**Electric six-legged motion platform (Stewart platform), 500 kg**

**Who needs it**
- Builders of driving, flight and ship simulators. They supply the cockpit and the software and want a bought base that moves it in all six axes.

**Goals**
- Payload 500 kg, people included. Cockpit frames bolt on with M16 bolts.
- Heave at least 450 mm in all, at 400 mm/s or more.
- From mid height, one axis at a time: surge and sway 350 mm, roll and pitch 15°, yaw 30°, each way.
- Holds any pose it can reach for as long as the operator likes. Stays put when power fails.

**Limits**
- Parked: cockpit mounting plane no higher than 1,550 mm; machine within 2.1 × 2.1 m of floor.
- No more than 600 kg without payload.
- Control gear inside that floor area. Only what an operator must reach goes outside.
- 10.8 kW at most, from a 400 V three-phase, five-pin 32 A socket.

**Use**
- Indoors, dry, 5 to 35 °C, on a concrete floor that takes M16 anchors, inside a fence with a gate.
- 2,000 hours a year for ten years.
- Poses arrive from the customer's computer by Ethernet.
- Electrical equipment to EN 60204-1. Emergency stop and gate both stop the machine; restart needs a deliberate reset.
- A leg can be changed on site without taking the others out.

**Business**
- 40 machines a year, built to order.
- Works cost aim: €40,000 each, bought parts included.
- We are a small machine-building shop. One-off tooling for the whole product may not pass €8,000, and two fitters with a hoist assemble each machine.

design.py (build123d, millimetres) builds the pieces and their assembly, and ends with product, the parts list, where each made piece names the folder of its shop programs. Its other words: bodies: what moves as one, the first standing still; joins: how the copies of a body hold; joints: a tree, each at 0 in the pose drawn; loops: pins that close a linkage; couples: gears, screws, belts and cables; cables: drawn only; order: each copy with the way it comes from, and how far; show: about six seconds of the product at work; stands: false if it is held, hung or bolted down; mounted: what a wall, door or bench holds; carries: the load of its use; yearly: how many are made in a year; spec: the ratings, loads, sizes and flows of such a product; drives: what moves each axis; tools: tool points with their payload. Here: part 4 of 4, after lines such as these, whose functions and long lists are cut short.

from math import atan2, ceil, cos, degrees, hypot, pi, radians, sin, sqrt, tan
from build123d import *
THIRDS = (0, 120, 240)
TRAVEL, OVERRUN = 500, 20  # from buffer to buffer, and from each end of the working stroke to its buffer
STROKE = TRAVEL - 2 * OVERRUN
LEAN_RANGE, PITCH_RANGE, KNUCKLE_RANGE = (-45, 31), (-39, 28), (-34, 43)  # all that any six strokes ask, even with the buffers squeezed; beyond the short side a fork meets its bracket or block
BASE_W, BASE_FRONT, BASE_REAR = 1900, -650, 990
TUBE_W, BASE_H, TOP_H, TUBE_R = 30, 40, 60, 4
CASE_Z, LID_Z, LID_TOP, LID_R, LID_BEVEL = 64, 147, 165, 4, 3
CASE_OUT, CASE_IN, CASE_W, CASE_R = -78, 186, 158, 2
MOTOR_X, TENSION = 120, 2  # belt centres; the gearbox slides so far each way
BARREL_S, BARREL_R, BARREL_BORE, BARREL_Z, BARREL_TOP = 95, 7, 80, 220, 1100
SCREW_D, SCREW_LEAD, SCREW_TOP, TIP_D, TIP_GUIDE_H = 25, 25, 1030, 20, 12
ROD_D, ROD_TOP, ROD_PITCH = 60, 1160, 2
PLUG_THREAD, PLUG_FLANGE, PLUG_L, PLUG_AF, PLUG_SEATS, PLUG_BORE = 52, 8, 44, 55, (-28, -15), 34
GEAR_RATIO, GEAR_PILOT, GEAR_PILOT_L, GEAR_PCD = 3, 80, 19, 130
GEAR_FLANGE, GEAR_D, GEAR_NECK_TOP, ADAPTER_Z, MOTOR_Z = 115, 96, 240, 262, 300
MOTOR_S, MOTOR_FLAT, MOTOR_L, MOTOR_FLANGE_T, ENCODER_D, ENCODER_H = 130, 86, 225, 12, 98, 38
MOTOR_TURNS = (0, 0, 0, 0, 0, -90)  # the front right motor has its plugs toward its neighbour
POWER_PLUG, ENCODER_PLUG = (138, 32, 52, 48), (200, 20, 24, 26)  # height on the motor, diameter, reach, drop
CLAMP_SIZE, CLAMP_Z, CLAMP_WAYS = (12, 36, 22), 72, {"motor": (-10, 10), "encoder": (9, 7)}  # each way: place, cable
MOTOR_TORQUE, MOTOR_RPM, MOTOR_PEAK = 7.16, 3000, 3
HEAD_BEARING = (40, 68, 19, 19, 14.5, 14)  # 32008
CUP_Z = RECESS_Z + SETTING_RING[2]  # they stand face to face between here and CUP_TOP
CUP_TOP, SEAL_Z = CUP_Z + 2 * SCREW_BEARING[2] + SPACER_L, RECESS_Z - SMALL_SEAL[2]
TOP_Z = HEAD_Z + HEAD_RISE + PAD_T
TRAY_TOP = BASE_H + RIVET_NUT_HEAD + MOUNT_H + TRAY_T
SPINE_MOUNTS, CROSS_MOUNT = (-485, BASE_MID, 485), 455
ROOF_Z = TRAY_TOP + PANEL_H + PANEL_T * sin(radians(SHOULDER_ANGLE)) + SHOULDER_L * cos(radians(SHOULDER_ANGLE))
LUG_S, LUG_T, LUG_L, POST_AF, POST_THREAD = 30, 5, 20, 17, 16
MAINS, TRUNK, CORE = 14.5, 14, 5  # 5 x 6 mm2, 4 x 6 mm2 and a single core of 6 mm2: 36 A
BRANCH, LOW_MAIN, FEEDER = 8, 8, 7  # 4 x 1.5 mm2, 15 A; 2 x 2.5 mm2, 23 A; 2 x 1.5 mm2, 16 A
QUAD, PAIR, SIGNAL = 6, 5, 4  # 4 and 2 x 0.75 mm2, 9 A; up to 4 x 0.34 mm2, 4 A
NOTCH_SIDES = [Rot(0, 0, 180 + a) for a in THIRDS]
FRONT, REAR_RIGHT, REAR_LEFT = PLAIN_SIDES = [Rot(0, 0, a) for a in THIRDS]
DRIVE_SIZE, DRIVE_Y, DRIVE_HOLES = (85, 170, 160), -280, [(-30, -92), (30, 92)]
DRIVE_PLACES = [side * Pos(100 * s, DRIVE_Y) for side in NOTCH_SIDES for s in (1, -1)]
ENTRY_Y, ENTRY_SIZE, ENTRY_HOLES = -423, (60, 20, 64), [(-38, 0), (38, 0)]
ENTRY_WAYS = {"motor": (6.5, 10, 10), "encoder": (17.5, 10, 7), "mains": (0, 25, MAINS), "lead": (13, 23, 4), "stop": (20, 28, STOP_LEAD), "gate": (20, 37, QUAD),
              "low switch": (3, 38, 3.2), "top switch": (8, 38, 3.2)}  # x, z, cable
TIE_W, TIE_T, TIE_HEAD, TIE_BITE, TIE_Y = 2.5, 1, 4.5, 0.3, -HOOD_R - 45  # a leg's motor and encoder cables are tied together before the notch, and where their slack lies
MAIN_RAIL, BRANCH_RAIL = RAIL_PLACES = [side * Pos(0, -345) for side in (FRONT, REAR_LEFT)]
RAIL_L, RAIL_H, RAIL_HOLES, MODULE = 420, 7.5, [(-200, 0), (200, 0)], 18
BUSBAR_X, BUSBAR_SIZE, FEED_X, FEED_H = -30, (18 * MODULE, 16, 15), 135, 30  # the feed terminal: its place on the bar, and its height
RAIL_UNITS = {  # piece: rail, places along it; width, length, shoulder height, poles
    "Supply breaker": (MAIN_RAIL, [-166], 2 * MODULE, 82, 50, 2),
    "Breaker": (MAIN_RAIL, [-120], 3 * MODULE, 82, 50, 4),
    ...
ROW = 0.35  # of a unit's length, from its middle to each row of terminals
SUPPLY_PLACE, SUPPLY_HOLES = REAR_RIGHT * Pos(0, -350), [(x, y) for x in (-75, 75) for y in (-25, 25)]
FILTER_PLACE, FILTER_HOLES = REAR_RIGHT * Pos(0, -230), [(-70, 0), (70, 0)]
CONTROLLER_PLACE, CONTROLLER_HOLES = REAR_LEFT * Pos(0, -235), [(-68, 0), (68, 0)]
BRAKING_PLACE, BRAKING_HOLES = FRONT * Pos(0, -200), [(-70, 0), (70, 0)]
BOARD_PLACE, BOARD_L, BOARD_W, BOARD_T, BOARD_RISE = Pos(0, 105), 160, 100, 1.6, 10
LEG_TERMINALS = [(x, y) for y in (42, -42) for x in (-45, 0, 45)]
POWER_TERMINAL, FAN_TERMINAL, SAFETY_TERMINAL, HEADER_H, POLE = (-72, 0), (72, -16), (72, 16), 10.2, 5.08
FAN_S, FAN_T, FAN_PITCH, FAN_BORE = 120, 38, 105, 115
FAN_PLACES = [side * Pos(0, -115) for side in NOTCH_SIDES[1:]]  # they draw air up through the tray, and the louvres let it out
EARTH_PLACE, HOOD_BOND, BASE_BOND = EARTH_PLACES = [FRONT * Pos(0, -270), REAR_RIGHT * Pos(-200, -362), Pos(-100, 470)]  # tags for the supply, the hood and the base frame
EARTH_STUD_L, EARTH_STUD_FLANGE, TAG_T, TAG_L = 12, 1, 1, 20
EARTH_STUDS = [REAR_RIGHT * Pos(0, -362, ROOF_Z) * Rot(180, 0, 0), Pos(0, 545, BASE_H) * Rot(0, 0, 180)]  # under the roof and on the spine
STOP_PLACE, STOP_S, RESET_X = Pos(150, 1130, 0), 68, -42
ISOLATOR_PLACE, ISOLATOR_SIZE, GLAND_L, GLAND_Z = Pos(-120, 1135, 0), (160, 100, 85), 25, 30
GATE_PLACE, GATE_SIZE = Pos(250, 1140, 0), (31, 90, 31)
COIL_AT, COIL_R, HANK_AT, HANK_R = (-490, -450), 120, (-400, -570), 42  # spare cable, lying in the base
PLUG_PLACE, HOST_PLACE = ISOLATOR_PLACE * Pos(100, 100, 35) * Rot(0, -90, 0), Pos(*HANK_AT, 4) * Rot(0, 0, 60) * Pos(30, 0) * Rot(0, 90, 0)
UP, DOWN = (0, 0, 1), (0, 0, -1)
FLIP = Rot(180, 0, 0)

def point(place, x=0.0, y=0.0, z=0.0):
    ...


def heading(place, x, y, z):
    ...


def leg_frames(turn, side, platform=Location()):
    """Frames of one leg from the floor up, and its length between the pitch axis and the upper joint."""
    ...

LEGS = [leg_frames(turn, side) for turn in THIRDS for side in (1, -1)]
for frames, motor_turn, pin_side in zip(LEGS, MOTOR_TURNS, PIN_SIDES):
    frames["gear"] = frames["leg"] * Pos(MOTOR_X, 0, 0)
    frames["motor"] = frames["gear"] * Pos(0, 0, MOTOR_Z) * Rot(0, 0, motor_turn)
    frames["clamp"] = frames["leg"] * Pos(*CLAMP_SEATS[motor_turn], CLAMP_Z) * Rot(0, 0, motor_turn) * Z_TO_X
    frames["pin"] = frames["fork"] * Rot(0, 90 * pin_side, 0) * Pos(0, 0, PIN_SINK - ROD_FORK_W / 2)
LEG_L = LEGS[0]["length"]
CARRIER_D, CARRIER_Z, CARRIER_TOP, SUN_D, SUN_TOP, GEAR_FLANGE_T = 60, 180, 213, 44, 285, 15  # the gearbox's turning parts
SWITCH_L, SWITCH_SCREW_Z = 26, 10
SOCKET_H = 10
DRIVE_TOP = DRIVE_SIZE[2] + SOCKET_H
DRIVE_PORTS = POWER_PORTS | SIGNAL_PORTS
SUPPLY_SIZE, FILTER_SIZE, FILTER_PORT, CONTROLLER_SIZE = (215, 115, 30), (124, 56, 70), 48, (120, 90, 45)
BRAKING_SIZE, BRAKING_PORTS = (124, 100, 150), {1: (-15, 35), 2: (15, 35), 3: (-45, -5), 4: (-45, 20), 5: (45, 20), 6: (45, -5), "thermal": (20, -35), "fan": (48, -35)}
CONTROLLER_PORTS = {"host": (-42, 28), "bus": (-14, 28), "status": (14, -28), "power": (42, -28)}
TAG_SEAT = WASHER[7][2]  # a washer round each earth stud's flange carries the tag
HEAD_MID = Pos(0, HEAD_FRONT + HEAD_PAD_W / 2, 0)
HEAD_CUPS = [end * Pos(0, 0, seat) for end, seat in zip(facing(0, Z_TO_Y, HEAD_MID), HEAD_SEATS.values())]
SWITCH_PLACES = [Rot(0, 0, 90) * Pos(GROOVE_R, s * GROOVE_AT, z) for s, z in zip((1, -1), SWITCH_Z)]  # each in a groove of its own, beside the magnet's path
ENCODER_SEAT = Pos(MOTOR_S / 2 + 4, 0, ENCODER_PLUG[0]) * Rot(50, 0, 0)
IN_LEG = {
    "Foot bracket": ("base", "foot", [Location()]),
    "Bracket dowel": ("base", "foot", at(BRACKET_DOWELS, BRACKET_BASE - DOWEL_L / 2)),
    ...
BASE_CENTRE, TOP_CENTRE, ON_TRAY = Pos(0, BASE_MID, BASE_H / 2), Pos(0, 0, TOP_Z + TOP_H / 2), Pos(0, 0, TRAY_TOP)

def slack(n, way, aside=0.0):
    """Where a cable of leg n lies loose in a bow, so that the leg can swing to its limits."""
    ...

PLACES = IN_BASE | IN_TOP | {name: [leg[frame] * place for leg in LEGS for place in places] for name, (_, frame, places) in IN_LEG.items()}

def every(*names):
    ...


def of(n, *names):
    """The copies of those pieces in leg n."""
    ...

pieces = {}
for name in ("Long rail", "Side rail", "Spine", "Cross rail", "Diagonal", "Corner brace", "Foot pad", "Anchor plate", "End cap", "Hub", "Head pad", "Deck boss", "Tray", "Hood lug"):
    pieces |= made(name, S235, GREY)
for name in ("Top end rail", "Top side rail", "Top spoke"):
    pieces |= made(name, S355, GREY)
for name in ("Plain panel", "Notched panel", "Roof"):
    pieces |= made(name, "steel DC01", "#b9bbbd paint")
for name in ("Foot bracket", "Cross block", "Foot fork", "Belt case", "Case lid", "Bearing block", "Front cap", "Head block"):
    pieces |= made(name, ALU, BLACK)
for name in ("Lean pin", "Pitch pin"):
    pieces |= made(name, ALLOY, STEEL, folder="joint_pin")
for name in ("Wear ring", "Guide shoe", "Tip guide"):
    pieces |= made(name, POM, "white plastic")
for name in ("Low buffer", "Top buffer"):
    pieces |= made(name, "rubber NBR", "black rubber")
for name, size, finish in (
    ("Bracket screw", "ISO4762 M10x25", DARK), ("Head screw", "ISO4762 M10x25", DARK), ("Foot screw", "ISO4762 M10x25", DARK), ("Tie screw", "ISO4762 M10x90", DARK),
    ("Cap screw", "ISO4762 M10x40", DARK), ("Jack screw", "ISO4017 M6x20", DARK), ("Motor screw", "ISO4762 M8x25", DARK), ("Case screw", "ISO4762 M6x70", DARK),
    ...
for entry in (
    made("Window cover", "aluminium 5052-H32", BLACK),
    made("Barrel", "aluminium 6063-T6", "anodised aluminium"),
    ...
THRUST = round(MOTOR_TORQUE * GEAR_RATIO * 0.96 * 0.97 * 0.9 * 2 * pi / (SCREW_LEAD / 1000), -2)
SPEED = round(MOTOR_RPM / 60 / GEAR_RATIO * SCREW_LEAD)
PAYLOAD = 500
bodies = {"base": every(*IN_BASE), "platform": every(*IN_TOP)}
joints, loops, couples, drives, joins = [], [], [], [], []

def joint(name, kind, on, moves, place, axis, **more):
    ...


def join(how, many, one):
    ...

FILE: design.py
for n, leg in enumerate(LEGS, 1):
    for name, (body, _, _) in IN_LEG.items():
        bodies.setdefault(body if body in ("base", "platform") else f"{body} {n}", []).extend(of(n, name))
    axis = leg["leg"]
    joint(f"lean {n}", "hinge", "base", f"cross {n}", leg["foot"], (0, 1, 0), range=sorted(leg["side"] * end for end in LEAN_RANGE))
    joint(f"pitch {n}", "hinge", f"cross {n}", f"cylinder {n}", axis, (0, 1, 0), range=list(PITCH_RANGE))
    joint(f"leg {n}", "slide", f"cylinder {n}", f"rod {n}", axis * Pos(0, 0, BARREL_TOP), UP, range=[-OVERRUN, STROKE + OVERRUN])
    joint(f"twist {n}", "hinge", f"rod {n}", f"fork {n}", axis * Pos(0, 0, ROD_TOP + sum(PLUG_SEATS) / 2), UP)
    joint(f"knuckle {n}", "hinge", f"fork {n}", f"shaft {n}", leg["fork"], (1, 0, 0), range=list(KNUCKLE_RANGE))
    joint(f"screw {n}", "hinge", f"cylinder {n}", f"screw {n}", axis * Pos(0, 0, (CUP_Z + CUP_TOP) / 2), UP)
    joint(f"output {n}", "hinge", f"cylinder {n}", f"output {n}", leg["gear"] * Pos(0, 0, CARRIER_Z), UP)
    joint(f"rotor {n}", "hinge", f"cylinder {n}", f"rotor {n}", leg["motor"] * Pos(0, 0, MOTOR_L / 3), UP)
    if n == 1:
        joint("swing 1", "hinge", "shaft 1", "platform", leg["head"] * HEAD_MID, (0, 1, 0))
    else:  # the other five legs close their loops in the two bearings of their head blocks
        loops += [{"between": [f"shaft {n}", "platform"], "at": point(leg["head"] * cup, z=HEAD_BEARING[2] / 2), "axis": heading(leg["head"], 0, 1, 0)} for cup in HEAD_CUPS]
    couples += [
        {"follows": f"screw {n}", "drive": f"leg {n}", "ratio": -360 / SCREW_LEAD, "between": of(n, "Ball screw", "Ball nut"), "unit": True},
        {"follows": f"output {n}", "drive": f"screw {n}", "between": of(n, "Output pulley", "Screw pulley"), "belt": of(n, "Belt")[0]},
        {"follows": f"rotor {n}", "drive": f"output {n}", "ratio": GEAR_RATIO, "between": of(n, "Gearbox input", "Gearbox output"), "unit": True},
    ]
    drives.append({"joint": f"leg {n}", "by": of(n, "Motor case", "Motor rotor"), "rated": THRUST, "peak": MOTOR_PEAK * THRUST, "speed": SPEED, "brake": True})
    for how, many, one in (
        ("press", "Cross bush", "Cross block"), ("press", "Fork bush", "Head shaft"), ("press", "Rod bush", "Front cap"), ("press", "Wiper", "Front cap"),
        ("press", "Screw bearing cup", "Bearing block"), ("press", "Screw bearing cone", "Ball screw"), ("press", "Swivel bearing cup", "Rod plug"),
        ("press", "Swivel bearing cone", "Swivel stud"), ("press", "Head bearing cup", "Head block"), ("press", "Head bearing cone", "Head shaft"),
        ("press", "Screw seal", "Case lid"), ("press", "Swivel seal", "Rod plug"), ("press", "Head seal", "Head block"),
        ("glue", "Magnet", "Piston"), ("glue", "Low buffer", "Bearing block"), ("glue", "Top buffer", "Front cap"),
        ("snap", "Tip circlip", "Ball screw"), ("snap", "Head circlip", "Head block"),
        ("press", "Wear ring", "Piston"),  # it is open and only springs on; the piston's shoulder and the nut's flange keep it
        ("press", "Power plug", "Motor case"), ("press", "Encoder plug", "Motor case"),  # they are pushed on and locked by their own coupling nuts
    ):
        join(how, of(n, many), of(n, one))
    join("press", of(n, "Bracket dowel"), [f"Foot pad-{(n + 1) // 2}"])
    join("press", of(n, "Head dowel"), [f"Head pad-{(3, 2, 1, 3, 2, 1)[n - 1]}"])

# The frames are MIG welded, the hood TIG welded at its corners and ground, the lugs fillet welded; the earth studs and tags have bare metal under them
WELDS = {
    "Side rail-1": ["Long rail-1", "Long rail-2", "Cross rail-1", "Diagonal-1", "Diagonal-4", "Corner brace-1", "Corner brace-4", "Foot pad-3", "Anchor plate-1", "Anchor plate-3"],
    "Side rail-2": ["Long rail-1", "Long rail-2", "Cross rail-2", "Diagonal-2", "Diagonal-3", "Corner brace-2", "Corner brace-3", "Foot pad-2", "Anchor plate-2", "Anchor plate-4"],
    "Long rail-1": ["Spine-1", "Diagonal-1", "Diagonal-2", "Corner brace-1", "Corner brace-2", "Foot pad-2", "Foot pad-3", "Anchor plate-1", "Anchor plate-2"],
    "Long rail-2": ["Spine-1", "Diagonal-3", "Diagonal-4", "Corner brace-3", "Corner brace-4", "Foot pad-1", "Anchor plate-5", "Anchor plate-6"],
    "Spine-1": every("Cross rail") + ["Earth stud-2"],
    "Foot pad-1": ["Spine-1", "Diagonal-3", "Diagonal-4"],
    "Foot pad-2": ["Corner brace-2"],
    "Foot pad-3": ["Corner brace-1"],
    "Hub-1": every("Top spoke"),
    "Tray-1": every("Hood lug"),
    "Roof-1": every("Plain panel", "Notched panel") + ["Earth stud-1"],
}
for k in (1, 2, 3):
    before, after = (k + 1) % 3 + 1, k % 3 + 1
    bosses = [f"Deck boss-{2 * k - 1}", f"Deck boss-{2 * k}"]
    WELDS[f"Top end rail-{k}"] = [f"End cap-{2 * k - 1}", f"End cap-{2 * k}", f"Top spoke-{k}", f"Top side rail-{k}", f"Top side rail-{before}", f"Head pad-{k}", *bosses]
    WELDS[f"Head pad-{k}"] = [f"Top spoke-{k}", f"Top side rail-{k}", f"Top side rail-{before}", *bosses]
    WELDS[f"Plain panel-{k}"] = [f"Notched panel-{before}", f"Notched panel-{after}"]
for one, many in WELDS.items():
    join("weld", many, [one])
RAIL_GEAR = [every(*[name for name, unit in RAIL_UNITS.items() if unit[0] is rail]) for rail in RAIL_PLACES]
for rail, gear in zip(every("DIN rail"), RAIL_GEAR):
    join("clamp", gear, [rail])
join("clamp", every("Drive breaker"), ["Busbar-1"])  # their terminal screws clamp its pins
for nut, rail in zip(every("Rivet nut"), ["Spine-1"] * len(SPINE_MOUNTS) + ["Cross rail-2", "Cross rail-1"]):
    join("crimp", [nut], [rail])


# ---------------------------------------------------------------- order of assembly
def put(names, way=UP, travel=60, frame=Location(), **more):
    return {"put": [names] if isinstance(names, str) else names, "from": heading(frame, *way), "travel": travel, **more}


def group(name, first, *steps):
    return {"group": name, "steps": [{"put": [first] if isinstance(first, str) else first}, *steps]}


def one_by_one(names, way=UP, travel=60):
    return [put(name, way, travel) for name in names]


X, Y, MINUS_X, MINUS_Y = (1, 0, 0), (0, 1, 0), (-1, 0, 0), (0, -1, 0)
SWING_IN = 3  # so much further a leg leans when it is set into its bracket


def leg_steps(n, leg):
    """One cylinder is built on the bench, from its ball screw outward, and gets its cross block and its upper joint."""
    def add_(names, way, travel, frame="leg", pick=slice(None)):
        return put(of(n, *names.split(", "))[pick], way, travel, leg[frame])

    def join_(name, way, travel, frame="leg"):
        return put(f"@{name} {n}", way, travel, leg[frame])

    first, second = slice(0, None, 2), slice(1, None, 2)
    return group(
        f"cylinder {n}", of(n, "Ball screw", "Ball nut"),
        group(f"piston {n}", of(n, "Piston"), add_("Wear ring", DOWN, 30), add_("Magnet", Y, 20), add_("Nut nipple", MINUS_X, 15)),
        join_("piston", UP, 820), add_("Nut screw", DOWN, 30), add_("Guide shoe", X, 20),
        add_("Tip guide", UP, 25), add_("Tip circlip", UP, 10), add_("Rod", UP, 740),
        group(f"bearing block {n}", of(n, "Bearing block"), add_("Low buffer", UP, 15), add_("Jack screw", X, 20)),
        join_("bearing block", DOWN, 190),
        add_("Screw bearing cup, Screw bearing cone", DOWN, 140, pick=second), add_("Bearing spacer", DOWN, 125),
        add_("Screw bearing cup, Screw bearing cone", DOWN, 90, pick=first), add_("Setting ring", DOWN, 75),
        group(f"barrel {n}", of(n, "Barrel"), add_("Guide key", UP, 860), add_("Key screw", X, 20), add_("Grease plug", MINUS_X, 15),
              add_("Breather", Y, 15, pick=first), add_("Breather", MINUS_Y, 15, pick=second),
              add_("Limit switch", DOWN, 225, pick=first), add_("Limit switch", UP, 225, pick=second), add_("Switch screw", Y, 10)),
        join_("barrel", UP, 950), add_("Case lid", DOWN, 80), add_("Tie screw", DOWN, 100),
        add_("Screw seal ring", DOWN, 75), add_("Screw seal", DOWN, 75), add_("Screw locknut", DOWN, 60),
        group(f"cap {n}", of(n, "Front cap"), add_("Rod bush", DOWN, 50), add_("Oiler", X, 10), add_("Wiper", UP, 15), add_("Top buffer", DOWN, 15)),
        join_("cap", UP, 100), add_("Cap screw", UP, 50),
        group(f"swivel {n}", of(n, "Rod plug"), add_("Swivel bearing cup, Swivel bearing cone", UP, 30, pick=first), add_("Swivel seal", UP, 15), add_("Swivel stud", UP, 75),
              add_("Swivel bearing cup, Swivel bearing cone", DOWN, 35, pick=second), add_("Swivel nut", DOWN, 25)),
        join_("swivel", UP, 70), add_("Rod fork", UP, 40),
        add_("Gearbox case, Gearbox output, Gearbox input", UP, 80), add_("Gearbox screw", DOWN, 45),
        add_("Screw key, Output key", X, 10), add_("Screw pulley, Screw taper bush", DOWN, 55), add_("Output pulley, Output taper bush", DOWN, 55), add_("Screw end screw, Output end screw", DOWN, 20),
        {"put": of(n, "Belt"), "in_place": "wound"},  # it is looped round both pulleys and goes on with them; the jack screw then tensions it
        add_("Motor case, Motor rotor", UP, 65), add_("Motor screw", UP, 30), add_("Power plug, Encoder plug", X, 20, "motor"),
        add_("Belt case", DOWN, 70), add_("Case screw", DOWN, 100), add_("Window cover", MINUS_X, 15), add_("Cover screw", MINUS_X, 20),
        add_("Cable clamp", UP, 20, "clamp"), add_("Clamp screw", UP, 40, "clamp"), add_("Foot fork", DOWN, 15), add_("Foot screw", DOWN, 30),
        group(f"cross {n}", of(n, "Cross block"), *[put(bush, way, 30, leg["cross"]) for bush, way in zip(of(n, "Cross bush"), (Y, MINUS_Y, X, MINUS_X))]),
        join_("cross", DOWN, 110), add_("Pitch pin", MINUS_Y, 170), add_("Pitch washer", Y, 25), add_("Pitch nut", Y, 25),
        *head_steps(n, leg),
    )


def head_steps(n, leg):
    """The upper joint is built aside and pinned into the rod's fork."""
    head, shaft, pin = leg["head"], leg["shaft"], leg["pin"]
    (*rear, rear_seal), (*front, front_seal) = zip(*[of(n, name) for name in ("Head bearing cup", "Head bearing cone", "Head seal")])
    return [
        group(f"head {n}", of(n, "Head block"), *[put(clip, way, 50, head) for clip, way in zip(of(n, "Head circlip"), (Y, MINUS_Y))], put(front, MINUS_Y, 35, head), put(front_seal, MINUS_Y, 15, head),
              group(f"shaft {n}", of(n, "Head shaft"), *[put(bush, way, 20, shaft) for bush, way in zip(of(n, "Fork bush"), (X, MINUS_X))]),
              put(f"@shaft {n}", MINUS_Y, 140, head), put(rear, Y, 70, head), put(of(n, "Head seal ring"), Y, 50, head), put(rear_seal, Y, 40, head), put(of(n, "Shaft nut"), Y, 30, head)),
        put(f"@head {n}", UP, 70, leg["fork"]), put(of(n, "Fork pin"), DOWN, 90, pin), put(of(n, "Fork washer"), UP, 20, pin), put(of(n, "Fork nut"), UP, 20, pin),
    ]


def standing_steps(n, leg):
    """The leg is set into its bracket and swung up under the top frame. Its block is screwed on, and the dowels are driven up through it."""
    def move(frame, way, far):
        return [round(far * v, 2) for v in heading(frame, *way)]

    def from_below(name):
        """From under the middle of the top frame, past the block, and up."""
        return {"put": of(n, name), "path": [move(head, DOWN, 42), move(head, Y, 250)]}

    foot, head, swing = leg["foot"], leg["head"], leg["side"] * SWING_IN
    swung = {"put": [f"@cylinder {n}"], "turn": {"at": point(foot), "axis": heading(foot, *Y), "angle": swing}, "path": [move(foot, (leg["side"], 0, 0), 200)]}
    pinned = [put(of(n, "Lean pin"), MINUS_Y, 170, foot), put(of(n, "Lean washer"), Y, 25, foot), put(of(n, "Lean nut"), Y, 25, foot)]
    stood = [put("@cylinder 1", UP, 120, leg["cross"]), *pinned, put("@top frame")] if n == 1 else [swung, *pinned]
    return [*stood, from_below("Head screw"), from_below("Head dowel")]


def rail_steps(k):
    """A rail gets its switchgear on the bench."""
    return [put(unit, X, RAIL_L, RAIL_PLACES[k]) for unit in RAIL_GEAR[k]]


# Screws, nuts and the rod's threads go in with thread locker
# The top frame hangs on a hoist until the last leg is under it. The hood lifts between the legs for their cables to be wired, and is screwed down last
order = [
    {"put": ["Long rail-1"]},
    *one_by_one(every("Side rail") + ["Long rail-2"] + every("Spine", "Cross rail", "Diagonal", "Corner brace", "Anchor plate", "Foot pad") + ["Earth stud-2"]),
    put(every("Bracket dowel")), put(every("Foot bracket")), put(every("Bracket screw")), put(every("Rivet nut")), put(every("Tray mount")), *one_by_one(["Earth washer-2", "Earth tag-5", "Earth nut-2"]),
    group("tray", "Tray-1", put(every("Hood lug")), put("Roof post-1"), put("Post screw-1", DOWN), put("Power supply-1"), put(every("Supply screw"), DOWN),
          group("main rail", "DIN rail-1", *rail_steps(0)), put("@main rail"), group("branch rail", "DIN rail-2", *rail_steps(1), put("Busbar-1")), put("@branch rail"),
          put(every("Servo drive", "Cable entry", "Mains filter", "Motion controller", "Braking unit", "Fan", "Standoff") + every("Earth tag")[:3]), put(every("Unit screw", "Fan screw")),
          put("Brake board-1"), put(every("Board screw"))),
    put("@tray"), put(every("Tray screw")),
    group("hood", "Roof-1", *[put(panel, MINUS_Y, 60, side) for panel, side in zip(every("Plain panel", "Notched panel"), PLAIN_SIDES + NOTCH_SIDES)],
          put("Earth stud-1", DOWN), put(every("Handle")), put(every("Handle screw"), DOWN), *one_by_one(["Earth washer-1", "Earth tag-4", "Earth nut-1"], DOWN)),
    put("@hood", UP, ROOF_Z),
    group("top frame", "Hub-1", *one_by_one(every("Top spoke", "Top end rail", "Top side rail", "End cap"), UP, 80), put(every("Head pad"), DOWN), put(every("Deck boss"), UP, 80)),
    *[step for n, leg in enumerate(LEGS, 1) for step in (leg_steps(n, leg), *standing_steps(n, leg))],
    put("Post screw-2"), *[put(every("Hood screw")[2 * k:2 * k + 2], MINUS_Y, 20, side) for k, side in enumerate(PLAIN_SIDES)],
    put(every("Stop box", "Stop button", "Reset button")), put(every("Isolator box", "Isolator handle")), put(every("Gate switch", "Gate tongue")), put(every("Mains plug", "Host plug")),
    {"put": every("Cable tie"), "in_place": "tied"},
]


# ---------------------------------------------------------------- wiring
def stretch(body, radius, *corners):
    """Points and directions along a cable that is laid through those corners, with bends of that radius."""
    corners = [Vector(*c) for c in corners]
    ways = [(b - a).normalized() for a, b in zip(corners, corners[1:])]
    spots = [(corners[0], ways[0])]
    for corner, a, b in zip(corners[1:], ways, ways[1:]):
        back = radius * tan(radians(a.get_angle(b)) / 2)
        spots += [(corner - a * back, a), (corner + b * back, b)]
    return [[body, [round(v, 2) for v in spot], [round(v, 4) for v in way]] for spot, way in spots + [(corners[-1], ways[-1])]]


def laid(place, *corners):
    return [point(place, *corner) for corner in corners]


def cable(d, *stretches, finish="black rubber"):
    """Between two stretches the cable hangs free."""
    return {"d": d, "finish": finish, "through": [spot for one in stretches for spot in one]}


def bend(d):
    return 3.2 * d


def over(start, end, level):
    """From a point under the hood, across at that height above the tray and round the roof post, down to a terminal."""
    a, b, up = Vector(*start[:2]), Vector(*end[:2]), Vector(0, 0, TRAY_TOP + level)
    nearest = a - (b - a) * (a.dot(b - a) / (b - a).length ** 2)
    round_post = [nearest.normalized() * 2 * POST_AF + up] if nearest.length < POST_AF and a.dot(b) < 0 else []
    return [start, a + up, *round_post, b + up, end]


def link(d, start, end, level, finish):
    return cable(d, stretch("base", bend(d), *over(start, end, level)), finish=finish)


def entering(side, way, s, y, aside=0.0):
    """From outside the hood through one way of a cable entry, as far as y."""
    x, z, _ = ENTRY_WAYS[way]
    return laid(ON_TRAY * side, (s * x + aside, TIE_Y, z), (s * x + aside, y, z))


def inside(side, way, s, y, end, level, aside=0.0):
    outer, inner = entering(side, way, s, y, aside)
    return stretch("base", bend(ENTRY_WAYS[way][2]), outer, *over(inner, end, level))


def belly(n, way, aside=0.0):
    place = slack(n, way, aside)
    return [["base", point(place), heading(place, 0, 1, 0)]]


def turns(rings):
    """Spare cable wound through rings (place, radius), anticlockwise about each one's z."""
    return [["base", point(place * Rot(0, 0, a), r), heading(place * Rot(0, 0, a), 0, 1, 0)] for place, r in rings for a in range(0, 360, 60)]


def drive(n, port, x=0.0, y=0.0):
    return point(ON_TRAY * DRIVE_PLACES[n - 1] * Pos(*DRIVE_PORTS[port]), x, y, DRIVE_TOP)


def braking_unit(port):
    return point(ON_TRAY * BRAKING_PLACE, *BRAKING_PORTS[port], BRAKING_SIZE[2] + SOCKET_H)


def pole(name, k, row, copy=1):
    """Terminal k, from the left, of a unit on a rail; row is -1 in front and 1 behind."""
    _, _, w, l, h, poles = RAIL_UNITS[name]
    return point(PLACES[name][copy - 1], (k - (poles + 1) / 2) * w / poles, row * ROW * l, h)


def board(spot):
    return point(ON_TRAY * BOARD_PLACE, *spot, BOARD_RISE + BOARD_T + HEADER_H)


def supply(k):
    return point(ON_TRAY * SUPPLY_PLACE, SUPPLY_SIZE[0] / 2 - 9, 9.5 * k - 59.5, SUPPLY_SIZE[2] - 13)


def controller(port):
    return point(ON_TRAY * CONTROLLER_PLACE, *CONTROLLER_PORTS[port], CONTROLLER_SIZE[2] + SOCKET_H)


def mains_filter(s):
    return point(ON_TRAY * FILTER_PLACE, s * FILTER_PORT, 0, FILTER_SIZE[2] + SOCKET_H)


def leg_cables(n, leg):
    """Motor, encoder and switch cables run down the cylinder, hang free under it, and enter the hood at the nearest notch."""
    # The switch leads lie under cover strips in the grooves and are tied to pads on the case, which are not drawn
    body, side, s, motor, (x, y) = f"cylinder {n}", NOTCH_SIDES[(n - 1) // 2], leg["side"], leg["motor"], LEG_TERMINALS[n - 1]
    (z, _, reach, drop), (_, _, small_reach, small_drop) = POWER_PLUG, ENCODER_PLUG
    out, turned_aside = MOTOR_S / 2 + 4 + reach, MOTOR_TURNS[n - 1]
    clamped = {way: laid(leg["clamp"], *[(CLAMP_Z - level, at, CLAMP_SIZE[2] / 2) for level in (LID_TOP, TAIL_Z)]) for way, (at, _) in CLAMP_WAYS.items()}
    power = laid(motor, (out, 0, z - drop), (out, 0, z - drop - 50)) + clamped["motor"]
    signal = laid(motor * ENCODER_SEAT, (small_reach, 0, -small_drop), (small_reach, 0, -small_drop - 25)) + laid(motor, (MOTOR_S / 2 + 25, 40, 0)) + clamped["encoder"]
    yield cable(10, stretch(body, 60, *power), belly(n, "motor"), inside(side, "motor", s, DRIVE_Y + DRIVE_PORTS["motor"][1], drive(n, "motor"), 210))
    yield cable(7, stretch(body, 30, *signal), belly(n, "encoder"), inside(side, "encoder", s, DRIVE_Y + DRIVE_PORTS["encoder"][1], drive(n, "encoder"), 196))
    for k, (way, place) in enumerate(zip(("low switch", "top switch"), SWITCH_PLACES)):
        u, v, w = place.position
        for core, aside in enumerate((-TWIN / 2, TWIN / 2)):
            lane, top, near, far = GEAR_FLANGE / 2 + 9 - 4 * k, LID_TOP + 3 + aside, u + aside, CASE_IN + 5 + aside
            under, across = CASE_Z - 3 - 2 * k, (MOTOR_X + 22 + aside, -CASE_W / 2 - 9 - 4 * k)  # a turned motor's leads cross under the case to its cables
            tail = [(far, lane, under), (*across, under), (*across, TAIL_Z - 15)] if turned_aside else [(far, lane, TAIL_Z if s > 0 else LONG_TAIL_Z)]
            lead = laid(leg["leg"], (near, v, w - SWITCH_L / 2), (near, v, BARREL_Z + 22), (near, lane, BARREL_Z + 5), (near, lane, top), (far, lane, top), *tail)
            terminal = drive(n, "limits", aside, 10 * k - 5)
            yield cable(TWIN, stretch(body, 8, *lead), belly(n, way, aside), inside(side, way, s, ENTRY_Y + 22, terminal, 181 + 3 * k, aside), finish=PALE)
    for port, d, poles, level in (("brake", PAIR, -3, 188), ("control", QUAD, -1, 194), ("torque off", SIGNAL, 2, 201)):
        yield link(d, board((x + poles * POLE, y)), drive(n, port), level, "grey rubber")
    yield link(BRANCH, pole("Drive breaker", 2, 1, BREAKER_OF[n - 1]), drive(n, "mains"), 226 - 9 * (n % 2), "black rubber")
    yield link(FEEDER, drive(n, "resistor"), braking_unit(n), 209, "black rubber")


REAR_NOTCH, LEFT_NOTCH = NOTCH_SIDES[:2]

PALE, RED, GREEN, BLUE = "#d9d6de rubber", "red rubber", "green rubber", "blue rubber"
TWIN = 1.5  # each core of a twin lead
TAIL_Z, LONG_TAIL_Z = CASE_Z - 15, CASE_Z - 90  # where a leg's cables begin to hang free
COIL = [(Pos(*COIL_AT, (MAINS + 0.5) * (layer + 0.5)) * Rot(0, 0, -90) * FLIP, COIL_R - (MAINS + 1) * k) for layer, ks in enumerate(((0, 1, 2, 3, 4), (4, 3, 2, 1, 0), (0, 1, 2))) for k in ks]
HANK = [(Pos(*HANK_AT, 3) * Rot(0, 0, 240 + 10 * k) * Rot(135 - 15 * k, 0, 0) * Pos(0, HANK_R + 8 - 3 * abs(k - 3)) * Rot(0, 0, -90), HANK_R + 8 - 3 * abs(k - 3)) for k in range(7)]
BUS, BREAKER_OF = (4, 3, 6, 5, 2, 1), (1, 2, 5, 6, 3, 4)  # the drives in the order of the EtherCAT line, and each drive's breaker

# The platform works inside a fence. Main switch and pendant hang outside it and the guard switch on its gate; their 10 m leads are drawn short


def gland(s, out=0.0):
    return point(ISOLATOR_PLACE, s * (ISOLATOR_SIZE[0] / 2 + GLAND_L + out), 0, GLAND_Z)


def plug_lead():
    return cable(MAINS, stretch("base", 3 * MAINS, point(PLUG_PLACE), point(PLUG_PLACE, z=-65), gland(1, 60), gland(1)))


def mains_cable():
    """From the main switch over the base's tubes, round the tray to the coil, and into the hood."""
    lying, (x, y, _), turn_in = BASE_H + MAINS / 2, gland(-1, 55), ENTRY_Y + 50.5
    run_in = [gland(-1), gland(-1, 55), (x, y - 95, lying), (x, 480, lying), (-550, 170, lying), (-550, -130, lying), (-610, -250, lying)]
    outer, inner = entering(LEFT_NOTCH, "mains", 0, turn_in)
    corner = point(ON_TRAY * LEFT_NOTCH, 205, turn_in, ENTRY_WAYS["mains"][1])
    return cable(MAINS, stretch("base", 3 * MAINS, *run_in), turns(COIL)[1:-4], stretch("base", 3 * MAINS, outer, inner, *over(corner, pole("Breaker", 2, -1), 125)))


def safety_lead(way, place, y, z, aside, terminal, level):
    """From the pendant or the guard switch, over the rear rail and through the rear notch to the safety relay."""
    d = ENTRY_WAYS[way][2]
    lying = laid(place, (0, y, z), (0, y - 21, z), (aside, y - 81, BASE_H + 4), (aside, -360, BASE_H + 4))
    return cable(d, stretch("base", bend(d), *lying), inside(REAR_NOTCH, way, -1, ENTRY_Y + 30 + 12 * terminal, pole("Safety relay", terminal, 1), level), finish="grey rubber")


def fan_lead(k, s, finish):
    corner, end = laid(ON_TRAY * FAN_PLACES[k], *[(s * TWIN, FAN_S / 2 + out, FAN_T / 2) for out in (16, 0)])
    terminal = board((FAN_TERMINAL[0], FAN_TERMINAL[1] + (2 * k - 1 + s / 2) * POLE))
    return cable(TWIN, stretch("base", 10, *over(terminal, corner, 190), end), finish=finish)


def earth_wire(s, end, level):
    """From the tag on the tray."""
    tag, corner = laid(ON_TRAY * EARTH_PLACE, (TAG_L, s, 2.5), (55 + 6 * s, s, 2.5))
    return cable(CORE, stretch("base", bend(CORE), tag, *over(corner, end, level)), finish=GREEN)


def bond(tag, stud, *corners):
    """An earth wire from a tag on the tray, through corners about that tag, to the tag on a stud."""
    lying = laid(ON_TRAY * tag, (TAG_L, 0, 2.5), *corners)
    return cable(CORE, stretch("base", bend(CORE), *lying, *laid(stud, *[(TAG_L + out, 0, TAG_SEAT + 2.5) for out in (35, 0)])), finish=GREEN)


def host_lead():
    plug = [["base", point(HOST_PLACE), heading(HOST_PLACE, *DOWN)]]
    return cable(4, plug, turns(HANK)[:-3], inside(LEFT_NOTCH, "lead", 1, ENTRY_Y + 40, controller("host"), 204), finish=PALE)


# Rails:
#   400 V three-phase, 24 A at full power: plug, main switch, breaker C32, filter, two contactors in series and the busbar, all on 6 mm2.
#     From the busbar each drive (1.5 kW out, 3.7 A in) has its own C10 breaker and a 1.5 mm2 branch.
#   230 V for the power supply: from behind the C32 on 6 mm2 to its own C10 breaker, then on 1.5 mm2.
#   560 V DC links: each drive keeps its own. Its chopper feeds one element of the braking unit, 7.5 A at most, on 1.5 mm2.
#   24 V, 14.6 A: from the power supply on 2.5 mm2 to the fuse unit. Each of its four ways has a 0 V core of its own:
#     6 A, 1.5 mm2, to the brake board, for the drives' logic 3 A, their torque-off inputs 0.2 A and two fans 1.2 A
#     6 A, 1.5 mm2, through the 10 A auxiliary contacts of both contactors to the board, for the brakes, 6 x 0.8 A
#     2 A to the safety relay, and through its 6 A contacts to the contactors' coils, 0.6 A
#     2 A to the controller, 0.3 A, and by a lead of its own to the braking unit's fan, 0.25 A, which so runs on after a stop
# Earth, 6 mm2: from the plug to the tray; from there to the hood, the base frame and the terminal block, where the branches' earth cores land; by the drives to the motors.
# Each motor: its drive (5.4 A rated, 16 A peak; the motor takes 4 and 12) by a 10 mm cable, 4 x 1.5 mm2 and a brake pair.
# Each brake: one output of the board, by a 0.75 mm2 pair to the drive's brake terminals, where the motor cable's pair lands. It is lifted only while
#   that drive closes both its brake and its ready contact, which come by the 0.75 mm2 control cable that also feeds the drive's logic.
# Each encoder: its drive, by a 7 mm cable. Each limit switch: a limit input of its own drive, by its twin lead; a broken lead stops the leg too.
# The controller commands the drives by EtherCAT and reads the safety relay's state; the pale lead goes to the host.
# The stop button, the guard switch or the braking unit's thermal switch drops the safety relay. That opens both torque-off channels of every drive and both
#   contactors, which cut the drives and the brakes. Only the reset button brings it back, and only if the contactors' mirror contacts show both open.
# The main switch, locked off, leaves everything under the hood dead and the legs braked.
cables = [
    *[one for n, leg in enumerate(LEGS, 1) for one in leg_cables(n, leg)],
    plug_lead(),
    mains_cable(),
    safety_lead("stop", STOP_PLACE, -STOP_S / 2, 14, 80, 1, 204),
    safety_lead("gate", GATE_PLACE, -GATE_SIZE[1] / 2 - GLAND_L, GATE_SIZE[2] / 2, -30, 2, 211),
    host_lead(),
    link(TRUNK, pole("Breaker", 2, 1), mains_filter(1), 169, "black rubber"),
    link(TRUNK, mains_filter(-1), pole("Contactor", 1, -1), 169, "black rubber"),
    link(TRUNK, pole("Contactor", 1, 1), pole("Contactor", 3, 1, 2), 116, "black rubber"),
    link(TRUNK, pole("Contactor", 1, -1, 2), point(PLACES["Busbar"][0], FEED_X, 0, FEED_H), 220, "black rubber"),
    *[link(CORE, pole("Breaker", k, 1), pole("Supply breaker", to, 1), level, finish) for k, to, level, finish in ((1, 1, 70, "brown rubber"), (4, 2, 85, BLUE))],
    link(BRANCH, pole("Supply breaker", 1, -1), supply(1), 214, "black rubber"),
    earth_wire(-CORE / 2, point(Pos(10, 0, 5), *pole("Breaker", 2, -1)), 142),  # the supply cable's own earth core
    earth_wire(CORE / 2, pole("Terminal block", 8, 1), 180),
    bond(HOOD_BOND, EARTH_STUDS[0], (60, 0, 2.5), (60, 0, 60), (260, 0, 60), (260, 0, 110), (60, 0, 110), (60, 0, 160), (215, 0, 160)),  # with slack to lift the hood
    bond(BASE_BOND, EARTH_STUDS[1], (45, 0, 2.5), (45, 45, 2.5)),
    link(LOW_MAIN, supply(6), pole("Fuse unit", 4, 1), 182, RED),
    link(FEEDER, pole("Fuse unit", 3, 1), board((POWER_TERMINAL[0], -POLE)), 178, RED),
    link(FEEDER, pole("Fuse unit", 1, -1), pole("Contactor", 4, -1, 2), 120, RED),
    link(FEEDER, pole("Contactor", 4, 1, 2), pole("Contactor", 4, -1), 100, RED),
    link(FEEDER, pole("Contactor", 4, 1), board((POWER_TERMINAL[0], 2 * POLE)), 178, RED),
    link(SIGNAL, pole("Fuse unit", 2, -1), pole("Safety relay", 6, -1), 124, RED),
    link(SIGNAL, pole("Fuse unit", 1, 1), controller("power"), 184, RED),
    link(SIGNAL, pole("Fuse unit", 2, 1), braking_unit("fan"), 190, RED),
    *[link(SIGNAL, pole("Safety relay", 3 - k, -1), pole("Contactor", 3, -1, k), 122 - 6 * k, RED) for k in (1, 2)],  # coil and mirror contact
    *[fan_lead(k, s, finish) for k in (0, 1) for s, finish in ((-1, RED), (1, "black rubber"))],
    link(SIGNAL, pole("Safety relay", 4, 1), board(SAFETY_TERMINAL), 197, "grey rubber"),
    link(SIGNAL, pole("Safety relay", 5, 1), controller("status"), 220, "grey rubber"),
    link(SIGNAL, pole("Safety relay", 6, 1), braking_unit("thermal"), 178, "grey rubber"),
    link(5, controller("bus"), drive(BUS[0], "bus in"), 193, BLUE),
    *[link(5, drive(a, "bus out"), drive(b, "bus in"), 193, BLUE) for a, b in zip(BUS, BUS[1:])],
]


def pose(x=0, y=0, z=0, roll=0, pitch=0, yaw=0):
    """The six strokes that shift the platform and turn it about its middle."""
    platform = Pos(x, y, z + TOP_Z) * Rot(roll, pitch, yaw) * Pos(0, 0, -TOP_Z)
    lengths = [leg_frames(turn, side, platform)["length"] for turn in THIRDS for side in (1, -1)]
    return {f"leg {n}": abs(round(length - LEG_L, 1)) for n, length in enumerate(lengths, 1)}


def run(*poses):
    """Each move eases in and out, and takes as long as its busiest leg needs at the drives' top speed."""
    return [{"move": b, "seconds": ceil(10 * pi / 2 * max(abs(b[leg] - a[leg]) for leg in b) / SPEED) / 10} for a, b in zip((pose(), *poses), poses)]


product = {
    "name": "Six-axis Stewart motion platform",
    "yearly": 40,
    "pieces": pieces,
    "bodies": bodies,
    "joins": joins,
    "joints": joints,
    "loops": loops,
    "couples": couples,
    "drives": drives,
    "tools": [{"on": "Deck boss-1", "at": [0, 0, TOP_Z + TOP_H], "payload_kg": PAYLOAD}],  # the middle of the six bosses
    "carries": [{"on": every("Deck boss"), "newtons": round(9.81 * PAYLOAD, -2)}],
    "cables": cables,
    "order": order,
    "stands": False,
    "mounted": every("Anchor plate"),
    "show": run(pose(z=260, y=-130, roll=10), pose(z=265, x=140, pitch=-10), pose(z=270, yaw=20), pose(z=490), pose()),
    "spec": {"grams": 530000, "size": [BASE_W, None, TOP_Z + TOP_H], "volts": 400, "watts": 10800},
}
